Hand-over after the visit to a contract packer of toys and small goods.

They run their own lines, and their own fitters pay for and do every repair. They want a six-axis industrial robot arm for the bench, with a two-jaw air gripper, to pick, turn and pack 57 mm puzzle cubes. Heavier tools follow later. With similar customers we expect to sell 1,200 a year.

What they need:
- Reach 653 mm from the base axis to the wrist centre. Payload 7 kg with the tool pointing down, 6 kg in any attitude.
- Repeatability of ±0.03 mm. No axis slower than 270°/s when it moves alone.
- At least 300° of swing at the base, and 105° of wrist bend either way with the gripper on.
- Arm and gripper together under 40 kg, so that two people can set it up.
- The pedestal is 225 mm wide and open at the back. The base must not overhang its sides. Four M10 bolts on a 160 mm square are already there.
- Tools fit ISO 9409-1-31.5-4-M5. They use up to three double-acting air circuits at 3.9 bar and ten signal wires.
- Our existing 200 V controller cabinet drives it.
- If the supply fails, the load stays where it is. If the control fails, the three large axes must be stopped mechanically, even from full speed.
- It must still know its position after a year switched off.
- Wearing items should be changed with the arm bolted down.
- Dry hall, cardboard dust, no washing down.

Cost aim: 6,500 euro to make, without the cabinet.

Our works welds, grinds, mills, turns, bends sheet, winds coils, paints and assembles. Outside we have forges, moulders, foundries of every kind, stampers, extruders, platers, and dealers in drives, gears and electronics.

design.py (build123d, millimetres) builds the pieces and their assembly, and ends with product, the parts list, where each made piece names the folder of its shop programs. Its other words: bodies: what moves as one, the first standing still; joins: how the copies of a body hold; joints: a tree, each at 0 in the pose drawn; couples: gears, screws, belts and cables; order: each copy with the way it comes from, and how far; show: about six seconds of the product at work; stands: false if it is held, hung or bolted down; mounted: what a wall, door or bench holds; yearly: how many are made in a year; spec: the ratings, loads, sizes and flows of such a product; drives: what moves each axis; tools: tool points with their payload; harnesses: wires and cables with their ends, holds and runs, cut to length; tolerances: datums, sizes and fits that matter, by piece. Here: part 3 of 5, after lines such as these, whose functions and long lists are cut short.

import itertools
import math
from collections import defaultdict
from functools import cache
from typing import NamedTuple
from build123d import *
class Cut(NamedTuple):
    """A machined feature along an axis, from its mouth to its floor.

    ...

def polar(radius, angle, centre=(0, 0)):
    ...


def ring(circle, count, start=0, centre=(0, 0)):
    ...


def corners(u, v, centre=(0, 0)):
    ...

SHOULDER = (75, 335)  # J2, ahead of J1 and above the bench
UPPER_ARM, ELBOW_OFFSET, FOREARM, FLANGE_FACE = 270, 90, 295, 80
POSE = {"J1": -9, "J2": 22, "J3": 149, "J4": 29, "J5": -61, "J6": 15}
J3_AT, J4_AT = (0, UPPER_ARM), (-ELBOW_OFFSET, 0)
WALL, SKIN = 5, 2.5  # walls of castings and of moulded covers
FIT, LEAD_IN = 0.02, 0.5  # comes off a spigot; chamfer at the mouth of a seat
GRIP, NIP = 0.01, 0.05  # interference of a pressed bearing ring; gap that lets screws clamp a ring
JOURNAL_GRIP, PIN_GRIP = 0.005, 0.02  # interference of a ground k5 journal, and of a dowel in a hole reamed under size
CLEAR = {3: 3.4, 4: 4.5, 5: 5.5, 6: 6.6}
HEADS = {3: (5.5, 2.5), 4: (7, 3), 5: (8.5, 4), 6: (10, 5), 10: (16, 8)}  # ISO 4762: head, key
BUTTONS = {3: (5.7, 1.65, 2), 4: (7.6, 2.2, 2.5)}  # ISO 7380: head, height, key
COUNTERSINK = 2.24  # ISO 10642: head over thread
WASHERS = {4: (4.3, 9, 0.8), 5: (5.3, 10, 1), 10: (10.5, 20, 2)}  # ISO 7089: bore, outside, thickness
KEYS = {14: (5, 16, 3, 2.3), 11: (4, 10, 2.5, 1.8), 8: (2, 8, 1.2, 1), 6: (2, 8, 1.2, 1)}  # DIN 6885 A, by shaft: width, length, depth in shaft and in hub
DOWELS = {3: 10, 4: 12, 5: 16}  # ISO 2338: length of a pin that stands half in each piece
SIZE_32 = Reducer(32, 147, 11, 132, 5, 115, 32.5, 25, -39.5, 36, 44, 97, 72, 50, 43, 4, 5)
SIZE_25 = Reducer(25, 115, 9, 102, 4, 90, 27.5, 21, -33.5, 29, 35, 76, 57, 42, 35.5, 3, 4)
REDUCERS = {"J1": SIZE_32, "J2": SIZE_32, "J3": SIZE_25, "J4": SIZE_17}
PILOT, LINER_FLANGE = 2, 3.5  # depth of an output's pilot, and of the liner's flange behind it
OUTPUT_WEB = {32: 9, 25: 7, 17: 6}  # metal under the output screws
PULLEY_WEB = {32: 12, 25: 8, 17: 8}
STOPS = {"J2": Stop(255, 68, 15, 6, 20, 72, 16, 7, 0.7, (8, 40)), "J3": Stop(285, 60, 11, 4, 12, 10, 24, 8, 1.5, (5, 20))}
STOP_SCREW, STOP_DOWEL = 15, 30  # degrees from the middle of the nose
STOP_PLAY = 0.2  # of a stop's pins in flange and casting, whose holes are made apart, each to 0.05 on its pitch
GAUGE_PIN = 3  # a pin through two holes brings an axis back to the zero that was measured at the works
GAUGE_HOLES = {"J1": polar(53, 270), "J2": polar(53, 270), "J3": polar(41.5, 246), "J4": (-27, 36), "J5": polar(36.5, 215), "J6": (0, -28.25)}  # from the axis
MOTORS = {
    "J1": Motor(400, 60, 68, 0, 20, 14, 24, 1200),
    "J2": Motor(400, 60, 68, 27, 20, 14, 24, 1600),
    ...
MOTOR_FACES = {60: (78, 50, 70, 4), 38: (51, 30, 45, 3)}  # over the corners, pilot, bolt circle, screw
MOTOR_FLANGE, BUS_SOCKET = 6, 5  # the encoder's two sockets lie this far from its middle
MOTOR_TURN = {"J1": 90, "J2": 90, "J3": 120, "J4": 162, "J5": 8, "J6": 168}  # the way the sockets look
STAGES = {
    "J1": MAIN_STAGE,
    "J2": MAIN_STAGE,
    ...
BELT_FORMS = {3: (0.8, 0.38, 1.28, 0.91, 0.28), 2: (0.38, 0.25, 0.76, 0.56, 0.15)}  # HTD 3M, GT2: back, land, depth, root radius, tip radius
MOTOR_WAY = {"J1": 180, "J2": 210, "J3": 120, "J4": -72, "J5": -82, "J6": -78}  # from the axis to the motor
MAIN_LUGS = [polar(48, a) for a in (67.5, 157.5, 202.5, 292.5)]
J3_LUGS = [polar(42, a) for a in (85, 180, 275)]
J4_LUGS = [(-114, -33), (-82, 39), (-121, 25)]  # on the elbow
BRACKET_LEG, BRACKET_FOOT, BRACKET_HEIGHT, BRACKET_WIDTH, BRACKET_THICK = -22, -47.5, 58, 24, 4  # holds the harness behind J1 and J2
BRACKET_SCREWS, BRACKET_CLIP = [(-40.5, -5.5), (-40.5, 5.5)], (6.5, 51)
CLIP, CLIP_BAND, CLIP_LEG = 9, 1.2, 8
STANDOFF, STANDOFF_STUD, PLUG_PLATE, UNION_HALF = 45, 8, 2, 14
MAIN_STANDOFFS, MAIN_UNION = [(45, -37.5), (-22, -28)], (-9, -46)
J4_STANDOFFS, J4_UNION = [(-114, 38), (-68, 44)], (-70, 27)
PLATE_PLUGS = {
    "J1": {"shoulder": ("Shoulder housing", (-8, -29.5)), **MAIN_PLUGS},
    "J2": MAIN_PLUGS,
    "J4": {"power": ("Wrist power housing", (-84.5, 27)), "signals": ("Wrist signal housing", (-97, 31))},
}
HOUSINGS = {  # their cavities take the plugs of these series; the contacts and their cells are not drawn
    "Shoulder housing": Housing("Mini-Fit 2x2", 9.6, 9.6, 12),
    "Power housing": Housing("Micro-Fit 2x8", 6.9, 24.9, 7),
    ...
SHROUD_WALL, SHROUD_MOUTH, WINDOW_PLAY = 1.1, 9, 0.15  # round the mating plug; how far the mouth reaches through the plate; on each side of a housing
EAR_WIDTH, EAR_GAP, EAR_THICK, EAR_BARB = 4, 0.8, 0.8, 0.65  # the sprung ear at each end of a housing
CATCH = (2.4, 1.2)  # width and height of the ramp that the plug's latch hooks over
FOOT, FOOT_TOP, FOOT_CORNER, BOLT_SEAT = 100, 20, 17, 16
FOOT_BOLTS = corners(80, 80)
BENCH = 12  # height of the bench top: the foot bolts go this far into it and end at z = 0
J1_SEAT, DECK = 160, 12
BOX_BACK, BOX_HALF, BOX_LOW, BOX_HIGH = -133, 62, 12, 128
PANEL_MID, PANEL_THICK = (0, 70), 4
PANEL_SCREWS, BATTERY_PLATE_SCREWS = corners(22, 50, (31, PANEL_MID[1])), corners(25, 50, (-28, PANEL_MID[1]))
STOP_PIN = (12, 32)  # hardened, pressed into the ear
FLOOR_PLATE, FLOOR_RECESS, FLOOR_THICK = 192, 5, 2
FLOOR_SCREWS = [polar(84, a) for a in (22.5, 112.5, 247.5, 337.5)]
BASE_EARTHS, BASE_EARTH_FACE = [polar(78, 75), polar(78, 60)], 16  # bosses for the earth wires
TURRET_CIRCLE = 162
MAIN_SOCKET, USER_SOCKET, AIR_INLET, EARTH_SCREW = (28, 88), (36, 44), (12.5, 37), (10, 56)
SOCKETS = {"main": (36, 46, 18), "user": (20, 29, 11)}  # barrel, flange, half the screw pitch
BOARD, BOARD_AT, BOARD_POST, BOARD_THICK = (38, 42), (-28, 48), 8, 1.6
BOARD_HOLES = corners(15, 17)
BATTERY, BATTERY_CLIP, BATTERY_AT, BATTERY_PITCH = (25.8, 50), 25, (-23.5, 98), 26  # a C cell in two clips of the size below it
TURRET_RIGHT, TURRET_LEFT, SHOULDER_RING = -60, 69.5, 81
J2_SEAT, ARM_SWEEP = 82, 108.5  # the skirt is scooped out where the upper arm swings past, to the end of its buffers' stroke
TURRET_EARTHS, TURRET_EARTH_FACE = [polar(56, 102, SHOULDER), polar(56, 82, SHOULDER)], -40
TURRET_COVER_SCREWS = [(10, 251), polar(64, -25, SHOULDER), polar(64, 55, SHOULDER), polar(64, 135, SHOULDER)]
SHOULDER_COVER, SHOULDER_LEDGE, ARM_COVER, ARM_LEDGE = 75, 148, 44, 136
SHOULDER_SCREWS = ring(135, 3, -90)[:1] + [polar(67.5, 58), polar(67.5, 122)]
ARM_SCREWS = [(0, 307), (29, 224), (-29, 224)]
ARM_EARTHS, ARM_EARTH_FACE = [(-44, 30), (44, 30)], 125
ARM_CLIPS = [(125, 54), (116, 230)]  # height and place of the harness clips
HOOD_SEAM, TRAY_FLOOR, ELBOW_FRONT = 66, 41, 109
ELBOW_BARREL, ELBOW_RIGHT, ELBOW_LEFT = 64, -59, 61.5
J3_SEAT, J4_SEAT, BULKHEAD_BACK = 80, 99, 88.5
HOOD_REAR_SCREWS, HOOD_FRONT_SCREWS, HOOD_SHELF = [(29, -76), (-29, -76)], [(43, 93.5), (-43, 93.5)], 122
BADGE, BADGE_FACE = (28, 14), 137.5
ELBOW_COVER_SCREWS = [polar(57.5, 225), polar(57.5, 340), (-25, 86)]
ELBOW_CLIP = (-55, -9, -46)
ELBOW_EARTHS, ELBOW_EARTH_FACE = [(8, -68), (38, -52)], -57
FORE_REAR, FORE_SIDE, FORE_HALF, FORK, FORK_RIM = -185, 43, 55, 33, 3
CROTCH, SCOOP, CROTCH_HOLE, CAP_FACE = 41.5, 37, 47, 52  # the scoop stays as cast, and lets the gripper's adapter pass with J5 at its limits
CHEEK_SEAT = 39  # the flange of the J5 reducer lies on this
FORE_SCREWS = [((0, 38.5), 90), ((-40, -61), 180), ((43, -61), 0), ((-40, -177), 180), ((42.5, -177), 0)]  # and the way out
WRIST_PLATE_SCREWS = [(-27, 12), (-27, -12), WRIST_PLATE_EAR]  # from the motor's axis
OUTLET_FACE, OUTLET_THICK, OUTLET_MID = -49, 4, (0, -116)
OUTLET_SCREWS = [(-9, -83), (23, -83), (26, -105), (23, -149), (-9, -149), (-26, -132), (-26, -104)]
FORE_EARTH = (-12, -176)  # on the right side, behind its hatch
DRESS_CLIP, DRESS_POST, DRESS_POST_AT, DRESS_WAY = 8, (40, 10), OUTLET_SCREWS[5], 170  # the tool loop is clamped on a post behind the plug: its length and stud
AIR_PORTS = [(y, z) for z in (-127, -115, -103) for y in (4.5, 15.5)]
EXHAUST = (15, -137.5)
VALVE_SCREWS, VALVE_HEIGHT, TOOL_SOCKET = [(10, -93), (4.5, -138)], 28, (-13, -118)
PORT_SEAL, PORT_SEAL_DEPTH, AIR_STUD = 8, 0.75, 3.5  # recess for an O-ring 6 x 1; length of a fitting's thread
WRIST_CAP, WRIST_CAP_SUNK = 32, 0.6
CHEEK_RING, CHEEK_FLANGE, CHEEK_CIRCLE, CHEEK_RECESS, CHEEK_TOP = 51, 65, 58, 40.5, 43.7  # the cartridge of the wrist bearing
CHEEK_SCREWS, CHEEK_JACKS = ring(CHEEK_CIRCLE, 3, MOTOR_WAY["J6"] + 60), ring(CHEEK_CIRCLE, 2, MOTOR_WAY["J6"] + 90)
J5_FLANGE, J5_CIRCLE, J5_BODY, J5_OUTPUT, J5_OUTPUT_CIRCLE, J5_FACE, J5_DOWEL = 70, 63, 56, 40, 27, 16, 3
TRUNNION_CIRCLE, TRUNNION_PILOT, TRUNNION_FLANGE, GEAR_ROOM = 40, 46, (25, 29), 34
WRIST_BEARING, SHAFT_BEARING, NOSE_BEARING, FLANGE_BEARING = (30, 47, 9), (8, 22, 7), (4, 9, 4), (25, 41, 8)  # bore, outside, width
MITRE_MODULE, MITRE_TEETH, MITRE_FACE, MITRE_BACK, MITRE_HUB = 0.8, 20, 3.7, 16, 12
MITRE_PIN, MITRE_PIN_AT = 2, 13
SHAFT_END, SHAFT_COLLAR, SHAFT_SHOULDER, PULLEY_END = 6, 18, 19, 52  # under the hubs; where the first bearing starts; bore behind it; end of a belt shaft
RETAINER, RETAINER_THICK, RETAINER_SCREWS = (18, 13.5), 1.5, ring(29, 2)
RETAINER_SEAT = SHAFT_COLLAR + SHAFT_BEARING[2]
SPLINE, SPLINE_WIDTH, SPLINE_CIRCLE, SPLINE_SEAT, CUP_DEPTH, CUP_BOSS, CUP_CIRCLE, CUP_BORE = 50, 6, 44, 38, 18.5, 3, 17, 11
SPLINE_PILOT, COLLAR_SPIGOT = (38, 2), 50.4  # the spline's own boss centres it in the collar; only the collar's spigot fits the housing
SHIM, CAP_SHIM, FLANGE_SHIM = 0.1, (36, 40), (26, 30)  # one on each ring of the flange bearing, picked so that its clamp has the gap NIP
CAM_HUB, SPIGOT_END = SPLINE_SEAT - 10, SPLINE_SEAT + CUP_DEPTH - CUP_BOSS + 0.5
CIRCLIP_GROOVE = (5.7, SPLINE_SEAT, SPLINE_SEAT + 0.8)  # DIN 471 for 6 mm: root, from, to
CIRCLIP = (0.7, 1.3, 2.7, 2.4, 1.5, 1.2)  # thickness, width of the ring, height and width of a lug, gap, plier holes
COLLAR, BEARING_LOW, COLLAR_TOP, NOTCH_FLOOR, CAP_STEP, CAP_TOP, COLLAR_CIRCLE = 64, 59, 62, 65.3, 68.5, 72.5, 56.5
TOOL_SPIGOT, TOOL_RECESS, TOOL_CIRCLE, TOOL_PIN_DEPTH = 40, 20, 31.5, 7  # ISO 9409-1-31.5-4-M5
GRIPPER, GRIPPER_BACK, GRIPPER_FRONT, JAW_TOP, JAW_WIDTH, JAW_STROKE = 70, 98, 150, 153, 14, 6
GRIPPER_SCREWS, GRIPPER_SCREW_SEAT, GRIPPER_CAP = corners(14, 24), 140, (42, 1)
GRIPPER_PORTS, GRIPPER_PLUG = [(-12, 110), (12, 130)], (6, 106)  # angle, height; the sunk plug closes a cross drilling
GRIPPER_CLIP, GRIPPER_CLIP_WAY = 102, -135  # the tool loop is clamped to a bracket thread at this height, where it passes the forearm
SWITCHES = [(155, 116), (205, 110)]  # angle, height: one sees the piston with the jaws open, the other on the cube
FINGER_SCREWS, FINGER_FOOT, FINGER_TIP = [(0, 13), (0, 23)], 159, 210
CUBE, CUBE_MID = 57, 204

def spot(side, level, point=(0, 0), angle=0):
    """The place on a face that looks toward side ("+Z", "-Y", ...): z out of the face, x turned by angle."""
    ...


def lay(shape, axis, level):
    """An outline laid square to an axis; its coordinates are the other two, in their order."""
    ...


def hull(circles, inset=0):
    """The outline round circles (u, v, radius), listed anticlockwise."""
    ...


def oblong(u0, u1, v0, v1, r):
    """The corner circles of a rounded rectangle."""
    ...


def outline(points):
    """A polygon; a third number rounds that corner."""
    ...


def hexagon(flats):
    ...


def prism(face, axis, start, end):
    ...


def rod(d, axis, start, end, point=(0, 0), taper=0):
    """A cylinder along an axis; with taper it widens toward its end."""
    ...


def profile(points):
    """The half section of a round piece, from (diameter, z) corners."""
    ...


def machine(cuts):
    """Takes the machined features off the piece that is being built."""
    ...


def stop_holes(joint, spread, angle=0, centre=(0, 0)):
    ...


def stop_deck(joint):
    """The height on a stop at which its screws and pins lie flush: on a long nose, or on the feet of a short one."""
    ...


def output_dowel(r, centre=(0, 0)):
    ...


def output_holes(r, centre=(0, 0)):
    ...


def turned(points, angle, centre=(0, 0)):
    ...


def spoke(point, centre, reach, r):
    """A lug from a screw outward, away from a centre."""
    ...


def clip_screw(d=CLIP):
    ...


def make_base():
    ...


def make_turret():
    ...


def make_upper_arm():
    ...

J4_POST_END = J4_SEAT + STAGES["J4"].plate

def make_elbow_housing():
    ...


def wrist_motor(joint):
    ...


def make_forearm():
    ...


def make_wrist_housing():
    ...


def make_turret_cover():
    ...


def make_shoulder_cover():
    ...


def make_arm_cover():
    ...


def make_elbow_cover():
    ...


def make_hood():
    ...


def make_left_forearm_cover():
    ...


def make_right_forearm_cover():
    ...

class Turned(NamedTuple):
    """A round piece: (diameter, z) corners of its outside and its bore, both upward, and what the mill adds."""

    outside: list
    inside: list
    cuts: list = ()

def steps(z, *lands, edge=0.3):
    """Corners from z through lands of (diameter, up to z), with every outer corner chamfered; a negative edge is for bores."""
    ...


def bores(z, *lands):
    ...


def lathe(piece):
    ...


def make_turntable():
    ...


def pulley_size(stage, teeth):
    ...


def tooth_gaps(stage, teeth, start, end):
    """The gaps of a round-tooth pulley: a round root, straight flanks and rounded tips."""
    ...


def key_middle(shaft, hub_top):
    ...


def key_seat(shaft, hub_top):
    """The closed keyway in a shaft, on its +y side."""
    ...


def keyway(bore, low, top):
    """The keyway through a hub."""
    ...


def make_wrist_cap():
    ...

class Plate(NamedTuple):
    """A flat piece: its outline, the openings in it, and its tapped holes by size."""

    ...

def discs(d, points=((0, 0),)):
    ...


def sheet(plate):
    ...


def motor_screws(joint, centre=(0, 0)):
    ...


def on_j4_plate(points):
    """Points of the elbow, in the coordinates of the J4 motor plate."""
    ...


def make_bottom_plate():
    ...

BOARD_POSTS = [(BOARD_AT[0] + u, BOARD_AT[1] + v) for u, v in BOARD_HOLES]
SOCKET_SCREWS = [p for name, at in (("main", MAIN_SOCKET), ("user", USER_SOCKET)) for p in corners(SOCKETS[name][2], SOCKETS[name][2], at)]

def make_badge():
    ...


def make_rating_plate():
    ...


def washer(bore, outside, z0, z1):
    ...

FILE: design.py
def make_reducer_housing(joint):
    r = REDUCERS[joint]
    rim, cuts = r.face - PILOT - 1, [Cut("drill", "Z", r.thick, 0, r.screw + 0.5, ring(r.circle, 12))]
    if joint in STOPS:  # ordered with pin holes for the stop
        stop = STOPS[joint]
        cuts += [Cut("drill", "Z", r.thick, 0, stop.dowel[0] + STOP_PLAY, stop_holes(joint, STOP_DOWEL, MOTOR_WAY[joint] - stop.angle))]
    if joint != "J4":  # and for the gauge; that of J4 is in the casting
        u, v = GAUGE_HOLES[joint]
        cuts += [Cut("drill", "Z", rim, rim - 5, GAUGE_PIN, turned([(u, v)], -MOTOR_WAY[joint]) if joint == "J1" else turned([(u, -v)], MOTOR_WAY[joint]))]
    return lathe(Turned(
        steps(-r.depth, (r.body, 0), (r.flange, r.thick), (r.body, rim), edge=0.8),
        [(r.shaft + 0.9, -r.depth), (r.shaft + 0.9, 2), (r.output + 0.2, 2), (r.output + 0.2, rim)],
        cuts,
    ))


def make_reducer_output(r):
    threads = Cut("drill", "Z", r.face, r.face - 1.6 * r.screw, r.screw, output_holes(r))
    dowel = Cut("drill", "Z", r.face, r.face - DOWELS[r.dowel] / 2, r.dowel - PIN_GRIP, output_dowel(r))
    return lathe(Turned(steps(2.1, (r.output, r.face), edge=0.5), bores(2.1, (r.shaft + 0.9, r.face)), [threads, dowel]))


def make_reducer_input(r):
    threads = Cut("drill", "Z", r.tail, r.tail + 5, r.hub_screw, ring(r.hub_circle, 6))
    return lathe(Turned(steps(r.tail, (r.hub, -r.depth - 0.4), (r.shaft, r.face + 1)), bores(r.tail, (r.bore, r.face + 1)), [threads]))


def make_j5_reducer_housing():
    low = J5_FACE + 2.5
    return lathe(Turned(
        steps(low, (J5_BODY, CHEEK_SEAT), (J5_FLANGE, FORE_SIDE), edge=0.5),
        [(J5_OUTPUT + 0.2, low), (J5_OUTPUT + 0.2, 36), (6.1, 36), (6.1, FORE_SIDE - 2), (24, FORE_SIDE - 2), (24, FORE_SIDE)],
        [Cut("drill", "Z", FORE_SIDE, CHEEK_SEAT, CLEAR[3], ring(J5_CIRCLE, 8, 22.5))],
    ))


def make_j5_reducer_output():
    threads = Cut("drill", "Z", J5_FACE, J5_FACE + 7, 3, ring(J5_OUTPUT_CIRCLE, 8, 22.5))
    dowel = Cut("drill", "Z", J5_FACE, J5_FACE + DOWELS[J5_DOWEL] / 2, J5_DOWEL - PIN_GRIP, ring(J5_OUTPUT_CIRCLE, 1))
    return lathe(Turned(steps(J5_FACE, (J5_OUTPUT, 35.9)), bores(J5_FACE, (0, 26), (38, 35.9)), [threads, dowel]))


def make_j5_reducer_input():
    return lathe(Turned(steps(30, (37.8, 35.9), (SHAFT_END, PULLEY_END)), [], [key_seat(SHAFT_END, PULLEY_END)]))


def make_circular_spline():
    low, (pilot, high) = SPLINE_SEAT - SPLINE_WIDTH, SPLINE_PILOT
    return lathe(Turned(
        steps(low, (SPLINE, SPLINE_SEAT), (pilot - FIT / 2, SPLINE_SEAT + high)),  # the pilot is h6
        [(35.6, low), (35.6, SPLINE_SEAT + high)],
        [Cut("drill", "Z", low, SPLINE_SEAT, 3.5, ring(SPLINE_CIRCLE, 6))],
    ))


def make_flexspline():
    low, top = SPLINE_SEAT - SPLINE_WIDTH, SPLINE_SEAT + CUP_DEPTH
    return lathe(Turned(
        [(35.3, low), (35.3, SPLINE_SEAT), (34.9, SPLINE_SEAT + 0.4), (34.9, top - 1.7), (31.9, top - 0.2), (23, top - 0.2), (23, top)],
        [(34, low), (34, top - 1.9), (31.5, top - 0.6), (23, top - 0.6), (23, top - CUP_BOSS), (CUP_BORE, top - CUP_BOSS), (CUP_BORE, top)],
        [Cut("drill", "Z", top, top - CUP_BOSS, 3.5, ring(CUP_CIRCLE, 6))],
    ))


def make_wave_generator():
    low, top = CAM_HUB, SPLINE_SEAT
    return lathe(Turned(steps(low, (14.6, top - SPLINE_WIDTH + 0.3), (33.8, top)), [(SHAFT_END, low), (SHAFT_END, top)], [keyway(SHAFT_END, low, top)]))


def make_key(shaft):
    """DIN 6885 A, on z = 0 and along x."""
    width, length, _, _ = KEYS[shaft]
    with BuildPart() as key:
        with BuildSketch():
            SlotOverall(length, width)
        extrude(amount=width)
        chamfer(key.edges().filter_by(Axis.Z, reverse=True), 0.3 if width > 4 else 0.2)
    return key.part


def make_spring_pin():
    """ISO 8752, as it sits in its hole."""
    with BuildPart() as pin:
        with BuildSketch():
            Circle(MITRE_PIN / 2)
            Circle(MITRE_PIN / 2 - 0.4, mode=Mode.SUBTRACT)
            Rectangle(MITRE_PIN, 0.2, align=(Align.MIN, Align.CENTER), mode=Mode.SUBTRACT)
        extrude(amount=MITRE_HUB / 2, both=True)
    return pin.part


def make_circlip():
    thick, back, lug, wide, gap, hole = CIRCLIP
    inner, across = CIRCLIP_GROOVE[0] / 2, (gap + wide) / 2
    with BuildPart() as clip:
        with BuildSketch() as flat:
            with Locations((0, 0.2 * back)):
                Circle(inner + 0.8 * back)
            with Locations(ring(2 * across, 2, 0, (0, -0.6 * inner))):
                Rectangle(wide, inner + lug, align=(Align.CENTER, Align.MAX))
            Circle(inner + lug, mode=Mode.INTERSECT)
            Circle(inner, mode=Mode.SUBTRACT)
            Rectangle(gap, inner + 2 * lug, align=(Align.CENTER, Align.MAX), mode=Mode.SUBTRACT)
            fillet(flat.vertices(), 0.15 * back)
            with Locations(ring(2 * across, 2, 0, (0, -math.sqrt((inner + lug - hole) ** 2 - across**2)))):
                Circle(hole / 2, mode=Mode.SUBTRACT)
        extrude(amount=thick)
    return clip.part


def make_outer_ring(bore, outside, width):
    mid, h = (bore + outside) / 2, min(width / 4, (outside - bore) / 8)
    track = [(mid + 0.5, 0), (mid + 0.5, width / 2 - h), (mid + 0.5 + 2 * h, width / 2), (mid + 0.5, width / 2 + h), (mid + 0.5, width)]
    return lathe(Turned(steps(0, (outside, width)), track))


def make_inner_ring(bore, outside, width):
    mid, h = (bore + outside) / 2, min(width / 4, (outside - bore) / 8)
    ridge = [(mid - 0.5, width / 2 - h), (mid + 0.3, width / 2 - h), (mid + 0.3 + 2 * h, width / 2), (mid + 0.3, width / 2 + h), (mid - 0.5, width / 2 + h)]
    return lathe(Turned([(mid - 0.5, 0), *ridge, (mid - 0.5, width)], bores(0, (bore, width))))


def make_shim(bore, outside):
    low = BEARING_LOW + FLANGE_BEARING[2]
    return washer(bore, outside, low, low + SHIM)


def make_lip_seal():
    return lathe(Turned([(47, CAP_STEP), (47, CAP_TOP)], [(44.6, CAP_STEP), (44.6, CAP_TOP - 1), (43, CAP_TOP - 1), (42, CAP_STEP + 1.2), (TOOL_SPIGOT, CAP_STEP + 1.6), (TOOL_SPIGOT, CAP_STEP + 2.4), (41.4, CAP_TOP)]))


def make_o_ring(bore):
    with BuildPart() as seal:
        Torus(bore / 2 + 0.5, 0.5)
    return seal.part


def make_end_cap():
    return lathe(Turned(steps(0, (CROTCH_HOLE, 7), edge=0.5), bores(0, (0, 1.5), (CROTCH_HOLE - 4, 7))))


def make_mitre_gear():
    """Straight teeth toward an apex at the origin."""
    m, radius = MITRE_MODULE, MITRE_MODULE * MITRE_TEETH / 2
    near, lean = 1 - MITRE_FACE / (radius * math.sqrt(2)), math.sqrt(0.5)
    flank = [(0.86, -1.5), (0.86, -0.6), (0.72, 0), (0.53, 0.5), (0.29, 1)]  # half width and height, in modules
    heel = [Vector(radius + h * m * lean, w * m, radius - h * m * lean) for w, h in flank + [(-w, h) for w, h in flank[::-1]]]
    root, back = ((2 * (radius - f * m * lean), radius + f * m * lean) for f in (1.25, 2.5))
    with BuildPart() as gear:
        revolve(profile([(SHAFT_END, root[1] * near), (root[0] * near, root[1] * near), root, back, (MITRE_HUB, back[1]), (MITRE_HUB, MITRE_BACK), (SHAFT_END, MITRE_BACK)]), Axis.Z)
        with PolarLocations(0, MITRE_TEETH):
            add(Solid.make_loft([Wire.make_polygon([p * f for p in heel]) for f in (near + 0.02, 0.99)]))
        machine([Cut("drill", "Y", MITRE_HUB / 2, -MITRE_HUB / 2, MITRE_PIN, [(0, MITRE_PIN_AT)])])
    return gear.part


def motor_section(m, relief):
    """A square with its corners turned off; relief cuts them further back for the flange screws."""
    over, _, circle, screw = MOTOR_FACES[m.frame]
    with BuildSketch() as section:
        Rectangle(m.frame, m.frame)
        Circle(over / 2, mode=Mode.INTERSECT)
        if relief:
            with PolarLocations(circle / 2 + 4, 4, 45):
                SlotOverall(HEADS[screw][0] + 9, HEADS[screw][0] + 1, mode=Mode.SUBTRACT)
    return section.sketch


def make_motor(joint):
    m = MOTORS[joint]
    _, pilot, circle, screw = MOTOR_FACES[m.frame]
    with BuildPart() as stator:
        extrude(motor_section(m, False), -MOTOR_FLANGE)
        extrude(motor_section(m, True), -m.stack)
        add(rod(pilot, "Z", 0, 2.5))
        with Locations((0, m.frame / 2, 8 - m.stack)):  # power socket
            Box(round(0.43 * m.frame), 3, 10)
        machine([Cut("drill", "Z", 0, -MOTOR_FLANGE, screw if joint in ("J5", "J6") else CLEAR[screw], ring(circle, 4, 45)),
                 Cut("drill", "Z", 3, -m.stack, m.shaft + 0.1), Cut("drill", "Z", -12, 12 - m.stack, m.frame / 2 + 1)])
    return stator.part


def pinion_top(joint):
    """Above the motor's flange."""
    s = STAGES[joint]
    return s.mid + s.width / 2 + 1.5 - s.plate + s.thick


def make_rotor(joint):
    m = MOTORS[joint]
    lands = (m.shaft, 12.1 - m.stack), (m.frame / 2, -12.1), (m.shaft, m.reach)
    return lathe(Turned(steps(-m.stack - m.brake - m.encoder / 2, *lands), [], [key_seat(m.shaft, pinion_top(joint))]))


def make_brake(joint):
    m = MOTORS[joint]
    with BuildPart() as brake:
        extrude(Pos(0, 0, -m.stack) * motor_section(m, True), -m.brake)
        Hole(m.shaft / 2 + 0.05, m.stack + m.brake)
    return brake.part


def make_encoder(joint):
    m = MOTORS[joint]
    front = -m.stack - m.brake
    with BuildPart() as cap:
        add(rod(m.frame - 4, "Z", front, front - m.encoder))
        fillet(cap.edges().sort_by(Axis.Z)[0], m.frame / 10)
        with Locations((0, m.frame / 2 - 4, front - 6)):  # bus sockets, in and out
            Box(4 * BUS_SOCKET, 11, 10)
        add(rod(m.shaft + 1, "Z", front, front - m.encoder / 2 - 1), mode=Mode.SUBTRACT)
    return cap.part


def make_pulley(stage, bore):
    """A flanged pulley without a hub, on z = 0 at the belt's middle. A key drives it; the set screw only keeps its place."""
    size, half = pulley_size(stage, stage.pinion), stage.width / 2 + 0.5
    lands = [(size + 2.4, -half), (size, half), (size + 2.4, half + 1)]
    low = -half - 1
    cuts = [tooth_gaps(stage, stage.pinion, -half, half), keyway(bore, low, half + 1), Cut("drill", "X", size, 2, set_size(bore))]
    return lathe(Turned(steps(low, *lands, edge=0.2), [(bore, low), (bore, half + 1)], cuts))


def set_size(shaft):
    return 3 if shaft < 10 else 4


def make_belt(stage):
    """The belt round both pulleys, the joint's at the origin."""
    back, land, depth, root, _ = BELT_FORMS[stage.pitch]
    span, (large, small) = stage.centres, (teeth * stage.pitch / (2 * math.pi) for teeth in (stage.teeth, stage.pinion))
    lean = math.degrees(math.asin((large - small) / span))
    wrap, straight = large * math.radians(90 + lean), span * math.cos(math.radians(lean))
    half = wrap + straight + small * math.radians(90 - lean)

    def along(s, below):
        t, inset = abs(half - abs(half - s)), land + below
        if t < wrap:
            x, y = polar(large - inset, 180 - math.degrees(t / large))
        elif t < wrap + straight:
            x, y = polar(t - wrap, -lean, polar(large - inset, 90 - lean))
        else:
            x, y = polar(small - inset, math.degrees((half - t) / small), (span, 0))
        return x, y if s % (2 * half) < half else -y

    edges, foot, pitch = [], 1.05 * root, 2 * half / belt_teeth(stage)
    for k in range(belt_teeth(stage)):
        s = (k + 0.5) * pitch
        edges += [Edge.make_three_point_arc(along(s - foot, -0.02), along(s, 0.75 * depth), along(s + foot, -0.02)), Edge.make_line(along(s + foot, -0.02), along(s + pitch - foot, -0.02))]
    with BuildPart() as belt:
        loop = Face(hull([(0, 0, large + back), (span, 0, small + back)]).outer_wire(), [Wire(edges)])
        extrude(Pos(0, 0, -stage.width / 2) * loop, stage.width, dir=(0, 0, 1))
    return belt.part


def belt_teeth(stage):
    span = stage.centres / stage.pitch
    return round((stage.teeth + stage.pinion) / 2 + 2 * span + ((stage.teeth - stage.pinion) / (2 * math.pi)) ** 2 / span)


def make_clip(d, screw=4):
    """A P-clip on z = 0: the cable runs along y, the screw is at +x."""
    r, t = d / 2 + CLIP_BAND, CLIP_BAND
    with BuildPart() as clip:
        with BuildSketch(Plane.XZ):
            Rectangle(clip_screw(d) + 5, 2 * t, align=Align.MIN)
            with Locations((0, r)):
                Circle(r)
                Circle(d / 2, mode=Mode.SUBTRACT)
            with Locations((0, t)):
                Rectangle(clip_screw(d) + 6, 0.2, align=Align.MIN, mode=Mode.SUBTRACT)  # between its two legs
        extrude(amount=5, both=True)
        with Locations((clip_screw(d), 0)):
            Hole(screw / 2 + 0.2)
    return clip.part


def make_standoff(size, length, stud=STANDOFF_STUD):
    with BuildPart() as post:
        extrude(hexagon(HEADS[size][0]), length)
        add(rod(size, "Z", 0, -stud))
        add(rod(size, "Z", length, length - 2 * size), mode=Mode.SUBTRACT)
    return post.part


def make_housing(name):
    """It goes mouth first through a plug plate, until its ribs lie on z = 0 and the barbs of its ears spring out behind."""
    _, width, length, back = HOUSINGS[name]
    x, y, mouth = width / 2 + SHROUD_WALL, length / 2 + SHROUD_WALL, -SHROUD_MOUTH
    inner, outer, barb = y + EAR_GAP, y + EAR_GAP + EAR_THICK, -PLUG_PLATE - NIP
    ear = [(y, mouth), (outer, mouth + 1), (outer, barb - 2.5), (outer + EAR_BARB, barb - 0.5), (outer + EAR_BARB, barb), (outer, barb),
           (outer, 2), (inner, 2), (inner, mouth + 1.5), (y, mouth + 1.5)]
    with BuildPart() as housing:
        add(prism(outline(corners(x, y)), "Z", mouth, back))
        extrude(outline(corners(x + 1, y)), 1.2)
        for way in (1, -1):
            extrude(lay(outline([(way * v, z) for v, z in ear]), "X", 0), EAR_WIDTH / 2, both=True)
        extrude(lay(outline([(x, mouth + 0.5), (x + CATCH[1], mouth + 3), (x + CATCH[1], mouth + 3.5), (x, mouth + 3.5)]), "Y", 0), CATCH[0] / 2, both=True)
        add(prism(outline(corners(width / 2 + 0.1, length / 2 + 0.1)), "Z", mouth, 0.5), mode=Mode.SUBTRACT)
    return housing.part


def make_panel_socket(name):
    barrel, flange, pitch = SOCKETS[name]
    with BuildPart() as socket:
        extrude(hull(oblong(-flange / 2, flange / 2, -flange / 2, flange / 2, 3)), 3)
        add(rod(barrel, "Z", -8, 17))
        machine([Cut("drill", "Z", 3, 0, CLEAR[3], corners(pitch, pitch)), Cut("drill", "Z", 17, 6, barrel - 5)])
    return socket.part


PLUG_ENDS = {"main": 66, "user": 42}


def make_cable_plug(name):
    barrel, end = SOCKETS[name][0], PLUG_ENDS[name]
    lands = (barrel + 5, 22), (barrel + 1, 0.62 * end), (barrel - 4, 0.8 * end), (barrel, 0.92 * end), (0.65 * barrel, end)
    with BuildPart() as plug:
        revolve(profile([*steps(5, *lands, edge=1), (0, end), (0, 17), (barrel, 17), (barrel, 5)]), Axis.Z)
        if name == "main":  # the saddle that clamps the cable, and its two screws
            add(prism(hull(oblong(-19, 19, -5, 5, 2)), "Z", end - 8, end))
            add([rod(6, "Y", -8, 8, (x, end - 3.5)) for x in (-15, 15)])
    return plug.part


def make_tool_socket():
    return lathe(Turned(steps(-OUTLET_THICK - 4, (16, 0), (20, 2), (16, 12)), []))


TOOL_PLUG_EXIT = (28, 26)  # from its axis, above the plate


def make_tool_plug():
    reach, height = TOOL_PLUG_EXIT
    with BuildPart() as plug:
        revolve(profile([(16, 3), (23, 3), (23, 17), (20, 18), (20, height + 10, 8), (0, height + 10), (0, 12), (16, 12)]), Axis.Z)
        add([rod(17, "X", 0, reach - 6, (0, height)), rod(11, "X", 0, reach, (0, height))])
    return plug.part


FITTING_TOP, ELBOW_PORT = 16, (16, 9.5)  # mouth of a straight fitting; reach and height of an elbow's


def make_fitting():
    with BuildPart() as fitting:
        extrude(hexagon(8), 6)
        add([rod(5, "Z", -AIR_STUD, 0), rod(8, "Z", 0, FITTING_TOP)])
        machine([Cut("drill", "Z", FITTING_TOP, -4, 2.5), Cut("drill", "Z", FITTING_TOP, 4, 4)])
    return fitting.part


def make_elbow_fitting():
    reach, height = ELBOW_PORT
    with BuildPart() as fitting:
        extrude(hexagon(8), 4)
        add([rod(5, "Z", -AIR_STUD, 0), rod(7, "Z", 0, height)])
        add(spot("+X", 0, (0, height)) * lathe(Turned(steps(-5, (8, 4.5), (9.5, reach - 2.5), (6, reach - 1.2), (9, reach)), [])))  # body and release collar
        machine([Cut("drill", "Z", -4, height, 2.5), Cut("drill", "X", reach, -2, 4, [(0, height)])])
    return fitting.part


def make_air_inlet():
    with BuildPart() as union:
        extrude(hexagon(14), 4)
        add([rod(12, "Z", -12, 0), rod(11, "Z", 0, 14)])
        machine([Cut("drill", "Z", 14, -12, 4), Cut("drill", "Z", 14, 2, 6)])
    return union.part


def make_union():
    """A bulkhead union for the hose; its collar lies on z = 0."""
    with BuildPart() as union:
        extrude(hexagon(12), 3)
        add([rod(10, "Z", -UNION_HALF, 0), rod(9, "Z", 0, UNION_HALF)])
        machine([Cut("drill", "Z", UNION_HALF, -UNION_HALF, 4)])
    return union.part


def make_union_nut():
    with BuildPart() as nut:
        extrude(lay(hexagon(12), "Z", -PLUG_PLATE), -3)
        Hole(5)
    return nut.part


def make_silencer():
    """Its head is of porous bronze."""
    with BuildPart() as silencer:
        extrude(hexagon(8), 3)
        revolve(profile([(0, -AIR_STUD), (5, -AIR_STUD), (5, 0), (7, 0), (7, 5, 1.5), (0, 5)]), Axis.Z)
        machine([Cut("drill", "Z", -AIR_STUD, 3, 2.5)])
    return silencer.part


def make_screw_plug(size, head, height, length):
    with BuildPart() as plug:
        revolve(profile([(0, -length), *steps(-length, (size, 0), (head, height)), (0, height)]), Axis.Z)
        extrude(lay(hexagon(size / 2), "Z", height), -height, mode=Mode.SUBTRACT)
    return plug.part


VALVE_INLET, VALVE_PLUG = (13, -96), (-0.8, -98)


def make_valves():
    """Three valves on one manifold; its port face lies on z = 0, in the outlet plate's coordinates."""
    with BuildPart() as island:
        extrude(hull(oblong(-1, 21, -143, -89, 3.5)), 10)
        for y in (2.6, 10, 17.4):
            extrude(lay(hull(oblong(y - 3.4, y + 3.4, -141, -91, 1)), "Z", 10), VALVE_HEIGHT - 10)
        add(rod(9, "Y", VALVE_INLET[1] + 4, VALVE_INLET[1] - 8, (VALVE_INLET[0], VALVE_HEIGHT + 3)))
        ports = [*AIR_PORTS, EXHAUST]
        machine([Cut("drill", "Z", 0, 7, 3, VALVE_SCREWS), Cut("drill", "Z", 0, 8, 2.5, ports), Cut("drill", "Z", 0, PORT_SEAL_DEPTH, PORT_SEAL, ports)])
    return island.part


def make_battery():
    return lathe(Turned(steps(-BATTERY[1] / 2, (BATTERY[0], BATTERY[1] / 2), edge=0.8), []))


def make_board():
    return sheet(Plate(BOARD_THICK, outline(corners(BOARD[0] / 2, BOARD[1] / 2)), discs(3.2, BOARD_HOLES)))


JAW_GUIDE = [(x, GRIPPER_FRONT + z) for x, z in ((-7, 6), (-7, -4), (-9, -4), (-9, -9), (9, -9), (9, -4), (7, -4), (7, 6))]
SWITCH_RADIUS, SWITCH_LENGTH = 32.5, 22


def jaw_ways():
    return [prism(outline(JAW_GUIDE), "Y", way * (8 - JAW_STROKE / 3), way * 40) for way in (1, -1)]


def make_gripper():
    with BuildPart() as body:
        revolve(profile([(0, GRIPPER_BACK + 2.5), (30, GRIPPER_BACK + 2.5), (30, GRIPPER_BACK), (GRIPPER - 1, GRIPPER_BACK), (GRIPPER, GRIPPER_BACK + 0.5),
                         (GRIPPER, GRIPPER_FRONT - 3), (GRIPPER - 6, GRIPPER_FRONT), (0, GRIPPER_FRONT)]), Axis.Z)
        add(rod(GRIPPER_CAP[0], "Z", GRIPPER_FRONT - GRIPPER_CAP[1], GRIPPER_FRONT), mode=Mode.SUBTRACT)
        add([prism(hull(spoke(p, (0, 0), 40, 4.6)), "Z", GRIPPER_SCREW_SEAT, GRIPPER_FRONT) for p in GRIPPER_SCREWS], mode=Mode.SUBTRACT)
        add(jaw_ways(), mode=Mode.SUBTRACT)
        for angle, _ in SWITCHES:
            add(prism(hull(spoke(polar(SWITCH_RADIUS, angle), (0, 0), 40, 2)), "Z", GRIPPER_BACK, GRIPPER_FRONT), mode=Mode.SUBTRACT)
        for k in range(2):
            add([gripper_port(k) * rod(5, "Z", 0, -6), gripper_port(k) * rod(11, "Z", 0, 3)], mode=Mode.SUBTRACT)
        angle, z = GRIPPER_PLUG
        add(Rot(0, 0, angle) * rod(3, "X", GRIPPER / 2 - 1, GRIPPER / 2, (0, z)), mode=Mode.SUBTRACT)
        machine([Cut("drill", "Z", GRIPPER_FRONT, GRIPPER_BACK, CLEAR[5], GRIPPER_SCREWS)])
        add(rod(3, "X", -GRIPPER / 2, 6 - GRIPPER / 2, (0, GRIPPER_CLIP)), mode=Mode.SUBTRACT)
    return body.part


def make_gripper_cap():
    """The steel plate over the wedge, notched for the jaws."""
    d, thick = GRIPPER_CAP
    with BuildPart() as cap:
        add(rod(d, "Z", GRIPPER_FRONT - thick, GRIPPER_FRONT))
        add(jaw_ways(), mode=Mode.SUBTRACT)
    return cap.part


def gripper_port(k):
    angle, z = GRIPPER_PORTS[k]
    return Rot(0, 0, angle) * spot("+X", GRIPPER / 2 - 1, (0, z))


def make_jaw():
    with BuildPart() as jaw:
        add(prism(outline([(x - math.copysign(0.02, x), min(z, JAW_TOP)) for x, z in JAW_GUIDE]), "Y", 8, 37))
        machine([Cut("drill", "Z", JAW_TOP, JAW_TOP - 8, 5, FINGER_SCREWS)])
    return jaw.part


def make_jaw_switch():
    return lathe(Turned(steps(0, (4, SWITCH_LENGTH)), []))


def make_cube():
    with BuildPart() as cube:
        Box(CUBE, CUBE, CUBE)
        chamfer(cube.edges(), 1)
        for plane in (Plane.XY, Plane.YZ, Plane.XZ):
            with BuildSketch(plane.offset(-CUBE / 6), plane.offset(CUBE / 6)):
                Rectangle(CUBE + 2, CUBE + 2)
                Rectangle(CUBE - 4, CUBE - 4, mode=Mode.SUBTRACT)
            extrude(amount=0.6, both=True, mode=Mode.SUBTRACT)
    return cube.part


@cache
def make_screw(size, length):
    """ISO 4762."""
    head, key = HEADS[size]
    with BuildPart() as screw:
        revolve(profile([(0, -length), (0.77 * size, -length), (size, 0.12 * size - length), (size, 0), (head, 0), (head, 0.9 * size), (head - 0.2 * size, size), (0, size)]), Axis.Z)
        extrude(lay(hexagon(key), "Z", size), -0.55 * size, mode=Mode.SUBTRACT)
    return screw.part


@cache
def make_button_screw(size, length):
    """ISO 7380."""
    head, height, key = BUTTONS[size]
    with BuildPart() as screw:
        revolve(profile([(0, -length), (0.77 * size, -length), (size, 0.12 * size - length), (size, 0), (head, 0), (head, 0.15 * height), (0.9 * head, 0.45 * height), (0.5 * head, height), (0, height)]), Axis.Z)
        extrude(lay(hexagon(key), "Z", height), -0.7 * height, mode=Mode.SUBTRACT)
    return screw.part


@cache
def make_countersunk_screw(size, length):
    """ISO 10642."""
    head = COUNTERSINK * size
    with BuildPart() as screw:
        revolve(profile([(0, -length), (0.77 * size, -length), (size, 0.12 * size - length), (size, (size - head) / 2), (head, 0), (0, 0)]), Axis.Z)
        extrude(hexagon(0.6 * size), -0.4 * size, mode=Mode.SUBTRACT)
    return screw.part


@cache
def make_set_screw(size, length):
    """ISO 4026."""
    with BuildPart() as screw:
        revolve(profile([(0, -length), (0.77 * size, -length), (size, 0.12 * size - length), (size, 0), (0, 0)]), Axis.Z)
        extrude(hexagon(size / 2), -size / 2, mode=Mode.SUBTRACT)
    return screw.part


def make_stop_pin():
    d, length = STOP_PIN
    return lathe(Turned(steps(-length, (d, 0), edge=0.5), bores(-length, (0, -d), (d / 2, 0))))


def make_dowel(d, length):
    return lathe(Turned(steps(0, (d, length), edge=0.5), []))


BASE = Pos(0, 0, BENCH) * Rot(0, 0, -90)
TURRET = BASE * Rot(0, 0, POSE["J1"])
UPPER = TURRET * Pos(SHOULDER[0], 0, SHOULDER[1]) * Rot(0, POSE["J2"], 0)
ELBOW = UPPER * Pos(0, 0, UPPER_ARM) * Rot(0, POSE["J3"], 0)
FORE = ELBOW * Pos(*J4_AT, FOREARM) * Rot(0, 0, POSE["J4"])
WRIST = FORE * Rot(0, POSE["J5"], 0)
TOOL = WRIST * Rot(0, 0, POSE["J6"])
JAWS = [TOOL, TOOL * Rot(0, 0, 180)]

DRIVE = {  # on each joint's axis, but J6's on that of J5; x toward its motor
    "J1": BASE * spot("+Z", J1_SEAT, angle=MOTOR_WAY["J1"]),
    "J2": TURRET * spot("+Y", J2_SEAT, SHOULDER, MOTOR_WAY["J2"]),
    "J3": ELBOW * spot("+Y", J3_SEAT, angle=MOTOR_WAY["J3"]),
    "J4": ELBOW * spot("+Z", J4_SEAT, J4_AT, MOTOR_WAY["J4"]),
    "J5": FORE * spot("+Y", 0, angle=MOTOR_WAY["J5"]),
    "J6": FORE * spot("-Y", 0, angle=MOTOR_WAY["J6"]),
}
OUTPUT = {
    "J1": TURRET * spot("+Z", J1_SEAT),
    "J2": UPPER * spot("+Y", J2_SEAT),
    "J3": UPPER * spot("+Y", J3_SEAT, J3_AT),
    "J4": FORE * spot("+Z", J4_SEAT - FOREARM),
    "J5": WRIST * spot("+Y", 0),
}
BELT = {j: DRIVE[j] * Pos(0, 0, s.mid) for j, s in STAGES.items()}
PLATE = {j: DRIVE[j] * Pos(0, 0, s.plate - s.thick) for j, s in STAGES.items()}
ROTOR = {j: PLATE[j] * Pos(s.centres, 0) for j, s in STAGES.items()}
MOTOR = {j: ROTOR[j] * Rot(0, 0, MOTOR_TURN[j]) for j in STAGES}
PULLEY = {j: BELT[j] * Pos(s.centres, 0) for j, s in STAGES.items()}
WRIST_PLATE = {"J5": FORE * spot("-Y", STAGES["J5"].plate, wrist_motor("J5")), "J6": FORE * spot("+Y", -STAGES["J6"].plate, wrist_motor("J6"))}
CROSS = WRIST * spot("-Y", 0, angle=90 + 180 / MITRE_TEETH + 6 * 360 / MITRE_TEETH)  # a gap of its gear meets a tooth of the other
CAM = WRIST * Rot(0, 0, -90)
PANEL = BASE * spot("+X", BOX_BACK - PANEL_THICK)
OUTLET = FORE * spot("+X", OUTLET_FACE - OUTLET_THICK)
BRACKETS = [PLATE[j] * spot("-Z", 0) for j in ("J1", "J2")]
TRUNNION = WRIST * spot("-Y", 0)
CLIPS = [
    *(at * spot("+X", BRACKET_LEG, BRACKET_CLIP) * Pos(-clip_screw(), 0) for at in BRACKETS),
    *(UPPER * spot("+Y", height, (0, z)) for height, z in ARM_CLIPS),
    ELBOW * spot("-X", ELBOW_CLIP[0], ELBOW_CLIP[1:], -90),
]
LUG, LOCK_WASHER = 1, 1  # thickness of an earth wire's ring, and of the washer on it

EARTHS = {  # body and seat of each ring; the wire leaves along x
    "panel": ("base", BASE * spot("+X", BOX_BACK, EARTH_SCREW)),
    "base in": ("base", BASE * spot("-Z", BASE_EARTH_FACE, BASE_EARTHS[0], 220)),
    "base out": ("base", BASE * spot("-Z", BASE_EARTH_FACE, BASE_EARTHS[1], 260)),
    "turret in": ("turret", TURRET * spot("-Y", TURRET_EARTH_FACE, TURRET_EARTHS[0], 250)),
    "turret out": ("turret", TURRET * spot("-Y", TURRET_EARTH_FACE, TURRET_EARTHS[1], 270)),
    "arm in": ("upper arm", UPPER * spot("+Y", ARM_EARTH_FACE, ARM_EARTHS[0], 60)),
    "arm out": ("upper arm", UPPER * spot("+Y", ARM_EARTH_FACE, ARM_EARTHS[1], 120)),
    "elbow in": ("elbow", ELBOW * spot("-X", ELBOW_EARTH_FACE, ELBOW_EARTHS[0], 45)),
    "elbow out": ("elbow", ELBOW * spot("-X", ELBOW_EARTH_FACE, ELBOW_EARTHS[1], 80)),
    "forearm": ("forearm", FORE * spot("-Y", -FORE_SIDE, FORE_EARTH, 90)),
}
BATTERY_CLIPS = [BASE * spot("+X", BOX_BACK, p, -90) for p in ring(BATTERY_PITCH, 2, 0, BATTERY_AT)]
CELL = BASE * spot("+Y", BATTERY_AT[0], (BOX_BACK + BATTERY_CLIP / 2 + CLIP_BAND, BATTERY_AT[1]))
PLUGS = {j: PLATE[j] * Pos(0, 0, -STANDOFF - PLUG_PLATE) for j in ("J1", "J2")}
PLUGS["J4"] = ELBOW * Pos(0, 0, J4_POST_END - STAGES["J4"].thick - STANDOFF - PLUG_PLATE)
STANDOFFS = {"J1": MAIN_STANDOFFS, "J2": MAIN_STANDOFFS, "J4": J4_STANDOFFS}
UNIONS = {j: at * Pos(*(J4_UNION if j == "J4" else MAIN_UNION), PLUG_PLATE) for j, at in PLUGS.items()}
FEED_SIDES = {"J1": ("+Z", PLUG_PLATE), "J2": ("+Z", PLUG_PLATE), "J4": ("-Z", 0)}  # the face of each plate at which its section arrives
HOUSING_SEATS = {(j, plug): (name, PLUGS[j] * spot(*FEED_SIDES[j], at)) for j, plugs in PLATE_PLUGS.items() for plug, (name, at) in plugs.items()}
PLATE_LUGS = {"J1": (5, MAIN_LUGS), "J2": (5, MAIN_LUGS), "J3": (4, J3_LUGS), "J4": (4, on_j4_plate(J4_LUGS))}
KEYED = {  # by body: the shaft's frame and diameter, and the top of the hub
    **{f"{j} rotor": (ROTOR[j], m.shaft, pinion_top(j)) for j, m in MOTORS.items()},
    "J5 input": (DRIVE["J5"], SHAFT_END, PULLEY_END),
    "cross shaft": (CROSS, SHAFT_END, PULLEY_END),
    "J6 input": (CAM, SHAFT_END, SPLINE_SEAT),
}


def on_panel(point):
    return BASE * spot("-X", BOX_BACK - PANEL_THICK, point)


def on_outlet(point, angle=0):
    return FORE * spot("-X", OUTLET_FACE - OUTLET_THICK, point, angle)


def on(frame, side, level, points):
    return [frame * spot(side, level, p) for p in points]


TOOL_PLUG = on_outlet(TOOL_SOCKET, 280)
DRESS_CLIPS = [at * Pos(-clip_screw(DRESS_CLIP), 0) for at in (
    on_outlet(DRESS_POST_AT, DRESS_WAY + 90) * Pos(0, 0, DRESS_POST[0]),
    TOOL * spot("-X", -GRIPPER / 2, (0, GRIPPER_CLIP), GRIPPER_CLIP_WAY),
)]
STOP = {
    "J2": TURRET * spot("+Y", J2_SEAT + SIZE_32.thick, SHOULDER, STOPS["J2"].angle),
    "J3": ELBOW * spot("+Y", J3_SEAT + SIZE_25.thick, (0, 0), STOPS["J3"].angle),
}


def buffers(joint):
    """Pads thin enough to mould solid are stacked to the height of the nose."""
    stop = STOPS[joint]
    sides = [Rot(0, 0, stop.nose / 2), Rot(0, 0, -stop.nose / 2) * spot("-Z", stop.buffer_thick)]
    return [STOP[joint] * Pos(0, 0, z) * side for z in range(stop.foot, stop.height, stop.buffer_thick) for side in sides]


def stop_dowels(joint):
    return on(STOP[joint], "-Z", stop_deck(joint), stop_holes(joint, STOP_DOWEL))


def stop_screws(joint):
    return on(STOP[joint], "+Z", stop_deck(joint), stop_holes(joint, STOP_SCREW))


def flange_screws(joint):
    r, taken = REDUCERS[joint], on(STOP[joint], "+Z", 0, stop_holes(joint, STOP_SCREW)) if joint in STOP else []
    return [at for at in on(DRIVE[joint], "+Z", r.thick, ring(r.circle, 12)) if all((at.position - other.position).length > 10 for other in taken)]


def output_screws(joint):
    r = REDUCERS[joint]
    return on(OUTPUT[joint], "+Z", r.face + OUTPUT_WEB[r.frame], output_holes(r))


def output_pin(joint):
    r = REDUCERS[joint]
    return on(OUTPUT[joint], "+Z", r.face - DOWELS[r.dowel] / 2, output_dowel(r))


def plate_washers(*joints):
    return [at for j in joints for at in on(PLATE[j], "-Z", 0, PLATE_LUGS[j][1])]


def plate_screws(joint):
    size, lugs = PLATE_LUGS[joint]
    return on(PLATE[joint], "-Z", -WASHERS[size][2], lugs)


def keys(width):
    """Every key of one width, in the order of the table."""
    return [at * spot("+Y", shaft / 2 - KEYS[shaft][2], (0, key_middle(shaft, top)), 90) for at, shaft, top in KEYED.values() if KEYS[shaft][0] == width]


def pulley_screws(joint):
    r = REDUCERS[joint]
    return on(DRIVE[joint], "-Z", r.tail - PULLEY_WEB[r.frame], ring(r.hub_circle, 6))


def stator_screws(joint, which=range(4)):
    return on(ROTOR[joint], "-Z", -MOTOR_FLANGE, [motor_screws(joint)[k] for k in which])


def set_screw(frame, shaft, length, z=0):
    return on(frame, "+X", shaft / 2 + length, [(0, z)])


def clip_screws(clip, d=CLIP):
    return on(clip, "+Z", 2 * CLIP_BAND, [(clip_screw(d), 0)])


# Cap screws are class 12.9, button and countersunk screws 10.9. Those that clamp plastics have a nylon patch, the earth screws a lock washer,
# and the others are set with medium threadlocker; patch and threadlocker are not drawn
FASTENINGS = {  # what is fastened: screw, body, places
    "foot": ("Screw M10x30", "base", on(BASE, "+Z", BOLT_SEAT + 2, FOOT_BOLTS)),
    "J1 pulley": ("Screw M4x16", "J1 input", pulley_screws("J1")),
    "J1 flange": ("Screw M5x20", "base", flange_screws("J1")),
    "J1 output": ("Screw M5x16", "turret", output_screws("J1")),
    "J1 motor": ("Screw M4x12", "base", stator_screws("J1")),
    "J1 set": ("Set screw M4x10", "J1 rotor", set_screw(PULLEY["J1"], MOTORS["J1"].shaft, 10)),
    "J1 plate": ("Screw M5x16", "base", plate_screws("J1")),
    "J1 plugs": ("Button screw M4x8", "base", on(PLUGS["J1"], "-Z", 0, MAIN_STANDOFFS)),
    "J1 clip": ("Button screw M4x6", "base", clip_screws(CLIPS[0])),
    "J1 bracket": ("Button screw M4x8", "base", on(BRACKETS[0], "+Z", BRACKET_THICK, BRACKET_SCREWS)),
    "turret": ("Screw M6x20", "turret", on(BASE, "-Z", J1_SEAT + SIZE_32.face + 3, ring(TURRET_CIRCLE, 8))),
    "J2 pulley": ("Screw M4x16", "J2 input", pulley_screws("J2")),
    "J2 flange": ("Screw M5x20", "turret", flange_screws("J2")),
    "J2 stop": ("Countersunk screw M5x40", "turret", stop_screws("J2")),
    "J2 output": ("Screw M5x16", "upper arm", output_screws("J2")),
    "J2 motor": ("Screw M4x12", "turret", stator_screws("J2")),
    "J2 set": ("Set screw M4x10", "J2 rotor", set_screw(PULLEY["J2"], MOTORS["J2"].shaft, 10)),
    "J2 plate": ("Screw M5x16", "turret", plate_screws("J2")),
    "J2 plugs": ("Button screw M4x8", "turret", on(PLUGS["J2"], "-Z", 0, MAIN_STANDOFFS)),
    "J2 clip": ("Button screw M4x6", "turret", clip_screws(CLIPS[1])),
    "J2 bracket": ("Button screw M4x8", "turret", on(BRACKETS[1], "+Z", BRACKET_THICK, BRACKET_SCREWS)),
    "arm clips": ("Button screw M4x8", "upper arm", clip_screws(CLIPS[2]) + clip_screws(CLIPS[3])),
    "J3 pulley": ("Screw M3x12", "J3 input", pulley_screws("J3")),
    "J3 flange": ("Screw M4x16", "elbow", flange_screws("J3")),
    "J3 stop": ("Countersunk screw M4x20", "elbow", stop_screws("J3")),
    "J3 output": ("Screw M4x12", "upper arm", output_screws("J3")),
    "J3 motor": ("Screw M4x12", "elbow", stator_screws("J3", (1, 2, 3))),
    "J3 set": ("Set screw M4x10", "J3 rotor", set_screw(PULLEY["J3"], MOTORS["J3"].shaft, 10)),
    "J3 plate": ("Screw M4x12", "elbow", plate_screws("J3")),
    "elbow clip": ("Button screw M4x8", "elbow", clip_screws(CLIPS[4])),
    "J4 pulley": ("Screw M3x12", "J4 input", pulley_screws("J4")),
    "J4 flange": ("Screw M3x14", "elbow", flange_screws("J4")),
    "J4 output": ("Screw M3x10", "forearm", output_screws("J4")),
    "J4 motor": ("Screw M3x10", "elbow", stator_screws("J4")),
    "J4 set": ("Set screw M3x3", "J4 rotor", set_screw(PULLEY["J4"], MOTORS["J4"].shaft, 3)),
    "J4 plate": ("Screw M4x12", "elbow", plate_screws("J4")),
    "J4 plugs": ("Button screw M4x8", "elbow", on(PLUGS["J4"], "-Z", 0, J4_STANDOFFS)),
    "J5 flange": ("Screw M3x10", "forearm", on(DRIVE["J5"], "+Z", FORE_SIDE, ring(J5_CIRCLE, 8, 22.5))),
    "J5 output": ("Screw M3x10", "wrist", on(OUTPUT["J5"], "-Z", J5_FACE - 4, ring(J5_OUTPUT_CIRCLE, 8, 22.5))),
    "J5 motor": ("Button screw M3x8", "forearm", on(ROTOR["J5"], "+Z", STAGES["J5"].thick, motor_screws("J5"))),
    "J5 set": ("Set screw M3x3", "J5 rotor", set_screw(PULLEY["J5"], 6, 3)),
    "J5 input set": ("Set screw M3x3", "J5 input", set_screw(BELT["J5"], 6, 3)),
    "J5 plate": ("Button screw M4x8", "forearm", on(WRIST_PLATE["J5"], "-Z", 0, WRIST_PLATE_SCREWS)),
    "J6 motor": ("Button screw M3x8", "forearm", on(ROTOR["J6"], "+Z", STAGES["J6"].thick, motor_screws("J6"))),
    "J6 set": ("Set screw M3x3", "J6 rotor", set_screw(PULLEY["J6"], 6, 3)),
    "J6 plate": ("Button screw M4x8", "forearm", on(WRIST_PLATE["J6"], "-Z", 0, WRIST_PLATE_SCREWS)),
    "cross pulley": ("Set screw M3x3", "cross shaft", set_screw(CROSS, 6, 3, STAGES["J6"].mid)),
    "trunnion": ("Button screw M3x10", "wrist", on(TRUNNION, "+Z", TRUNNION_FLANGE[1], ring(TRUNNION_CIRCLE, 4, 45))),
    "cheek ring": ("Button screw M3x10", "forearm", on(FORE, "-Y", -CHEEK_TOP, CHEEK_SCREWS)),
    "retainer": ("Button screw M3x6", "wrist", on(WRIST, "+Z", RETAINER_SEAT + RETAINER_THICK, RETAINER_SCREWS)),
    "flexspline": ("Screw M3x12", "tool", on(TOOL, "-Z", SPLINE_SEAT + CUP_DEPTH - CUP_BOSS, ring(CUP_CIRCLE, 6))),
    "spline": ("Button screw M3x10", "wrist", on(WRIST, "-Z", SPLINE_SEAT - SPLINE_WIDTH, ring(SPLINE_CIRCLE, 6))),
    "collar": ("Screw M3x25", "wrist", on(WRIST, "+Z", NOTCH_FLOOR, ring(COLLAR_CIRCLE, 6))),
    "valves": ("Screw M3x10", "forearm", [on_outlet(p) for p in VALVE_SCREWS]),
    "outlet": ("Screw M3x10", "forearm", [on_outlet(p) for p in OUTLET_SCREWS if p != DRESS_POST_AT]),
    "post clip": ("Button screw M3x8", "forearm", clip_screws(DRESS_CLIPS[0], DRESS_CLIP)),
    "gripper clip": ("Button screw M3x8", "tool", clip_screws(DRESS_CLIPS[1], DRESS_CLIP)),
    "sockets": ("Screw M3x6", "base", [on_panel(p) * Pos(0, 0, 3) for p in SOCKET_SCREWS]),
    "board": ("Screw M3x6", "base", on(BASE, "+X", BOX_BACK + BOARD_POST + BOARD_THICK, BOARD_POSTS)),
    "battery": ("Button screw M4x6", "base", [screw for at in BATTERY_CLIPS for screw in clip_screws(at, BATTERY_CLIP)]),
    **{f"{name} earth": ("Button screw M4x6" if name == "panel" else "Button screw M4x8", body, [at * Pos(0, 0, LUG + LOCK_WASHER)]) for name, (body, at) in EARTHS.items()},
    "panel": ("Button screw M4x10", "base", [on_panel(p) for p in PANEL_SCREWS]),
    "battery plate": ("Button screw M4x10", "base", [on_panel(p) for p in BATTERY_PLATE_SCREWS]),
    "bottom plate": ("Button screw M4x8", "base", on(BASE, "-Z", FLOOR_RECESS - FLOOR_THICK, FLOOR_SCREWS)),
    "turret cover": ("Button screw M4x10", "turret", on(TURRET, "-Y", TURRET_RIGHT - SKIN, TURRET_COVER_SCREWS)),
    "shoulder cover": ("Button screw M4x10", "upper arm", on(UPPER, "+Y", SHOULDER_LEDGE + SKIN, SHOULDER_SCREWS)),
    "arm cover": ("Button screw M3x8", "upper arm", on(UPPER, "+Y", ARM_LEDGE + SKIN, ARM_SCREWS)),
    "elbow cover": ("Button screw M3x8", "elbow", on(ELBOW, "-Y", ELBOW_RIGHT - SKIN, ELBOW_COVER_SCREWS)),
    "hood": ("Button screw M4x10", "elbow", on(ELBOW, "-X", -HOOD_SEAM - SKIN, HOOD_REAR_SCREWS) + on(ELBOW, "-X", -HOOD_SHELF - SKIN, HOOD_FRONT_SCREWS)),
    "left cover": ("Button screw M3x8", "forearm", on(FORE, "+Y", FORE_SIDE + SKIN, [p for p, _ in FORE_SCREWS])),
    "right cover": ("Button screw M3x8", "forearm", on(FORE, "-Y", -FORE_SIDE - SKIN, [p for p, _ in FORE_SCREWS])),
    "adapter": ("Screw M5x12", "tool", on(TOOL, "+Z", FLANGE_FACE + 5.5, ring(TOOL_CIRCLE, 4, 45))),
    "gripper": ("Screw M5x50", "tool", on(TOOL, "+Z", GRIPPER_SCREW_SEAT, GRIPPER_SCREWS)),
    "left finger": ("Screw M5x12", "left jaw", on(JAWS[0], "+Z", FINGER_FOOT, FINGER_SCREWS)),
    "right finger": ("Screw M5x12", "right jaw", on(JAWS[1], "+Z", FINGER_FOOT, FINGER_SCREWS)),
}
SCREW_KINDS = {
    "Screw": ("ISO4762", make_screw),
    "Button screw": ("ISO7380", make_button_screw),
    "Countersunk screw": ("ISO10642", make_countersunk_screw),
    "Set screw": ("ISO4026", make_set_screw),
}


def screws(piece):
    """Every copy of one screw, in the order of the table."""
    kind, size = piece.split(" M")
    shape = SCREW_KINDS[kind][1](*map(int, size.split("x")))
    return [at * shape for name, _, places in FASTENINGS.values() if name == piece for at in places]


def housings(piece):
    shape = make_housing(piece)
    return [at * shape for name, at in HOUSING_SEATS.values() if name == piece]


def named(fastening):
    """The names of the copies in one line of the table."""
    lines = list(FASTENINGS)
    piece, _, places = FASTENINGS[fastening]
    before = sum(len(FASTENINGS[line][2]) for line in lines[: lines.index(fastening)] if FASTENINGS[line][0] == piece)
    return [f"{piece}-{before + k + 1}" for k in range(len(places))]


if __name__ == "__main__":
    small_outer, small_inner = make_outer_ring(*SHAFT_BEARING), make_inner_ring(*SHAFT_BEARING)
    small_bearings = [CAM * Pos(0, 0, SHAFT_COLLAR), CROSS * Pos(0, 0, SHAFT_COLLAR), CROSS * Pos(0, 0, FORE_SIDE - 1 - SHAFT_BEARING[2])]
    wrist_pulleys = [PULLEY["J5"], BELT["J5"], PULLEY["J6"], CROSS * Pos(0, 0, STAGES["J6"].mid)]

    def each(places, shape):
        return [at * shape for at in places]

    assembly = Compound(children=[
        BASE * make_base(),  # Base-1
        TURRET * make_turret(),  # Turret-1
        UPPER * make_upper_arm(),  # Upper arm-1
        ELBOW * make_elbow_housing(),  # Elbow housing-1
        FORE * make_forearm(),  # Forearm-1
        WRIST * make_wrist_housing(),  # Wrist housing-1
        TURRET * make_turret_cover(),  # Turret cover-1
        UPPER * make_shoulder_cover(),  # Shoulder cover-1
        UPPER * make_arm_cover(),  # Arm cover-1
        ELBOW * make_elbow_cover(),  # Elbow cover-1
        ELBOW * make_hood(),  # Hood-1
        FORE * make_left_forearm_cover(),  # Left forearm cover-1
        FORE * make_right_forearm_cover(),  # Right forearm cover-1
        ELBOW * spot("-X", -BADGE_FACE) * make_badge(),  # Badge-1
        BASE * spot("+Y", BOX_HALF, (-111, 76)) * make_rating_plate(),  # Rating plate-1
        FORE * spot("-Y", WRIST_CAP_SUNK - FORE_HALF) * make_wrist_cap(),  # Wrist ring-1
        BASE * Pos(0, 0, FLOOR_RECESS - FLOOR_THICK) * make_bottom_plate(),  # Bottom plate-1
        TURRET * make_turntable(),  # Turntable-1
        DRIVE["J1"] * make_reducer_housing("J1"),  # J1 reducer-1
        OUTPUT["J1"] * make_reducer_output(SIZE_32),  # J1 reducer output-1
        DRIVE["J1"] * make_reducer_input(SIZE_32),  # J1 reducer input-1
        DRIVE["J2"] * make_reducer_housing("J2"),  # J2 reducer-1
        OUTPUT["J2"] * make_reducer_output(SIZE_32),  # J2 reducer output-1
        DRIVE["J2"] * make_reducer_input(SIZE_32),  # J2 reducer input-1
        DRIVE["J3"] * make_reducer_housing("J3"),  # J3 reducer-1
        OUTPUT["J3"] * make_reducer_output(SIZE_25),  # J3 reducer output-1
        DRIVE["J3"] * make_reducer_input(SIZE_25),  # J3 reducer input-1
        DRIVE["J4"] * make_reducer_housing("J4"),  # J4 reducer-1
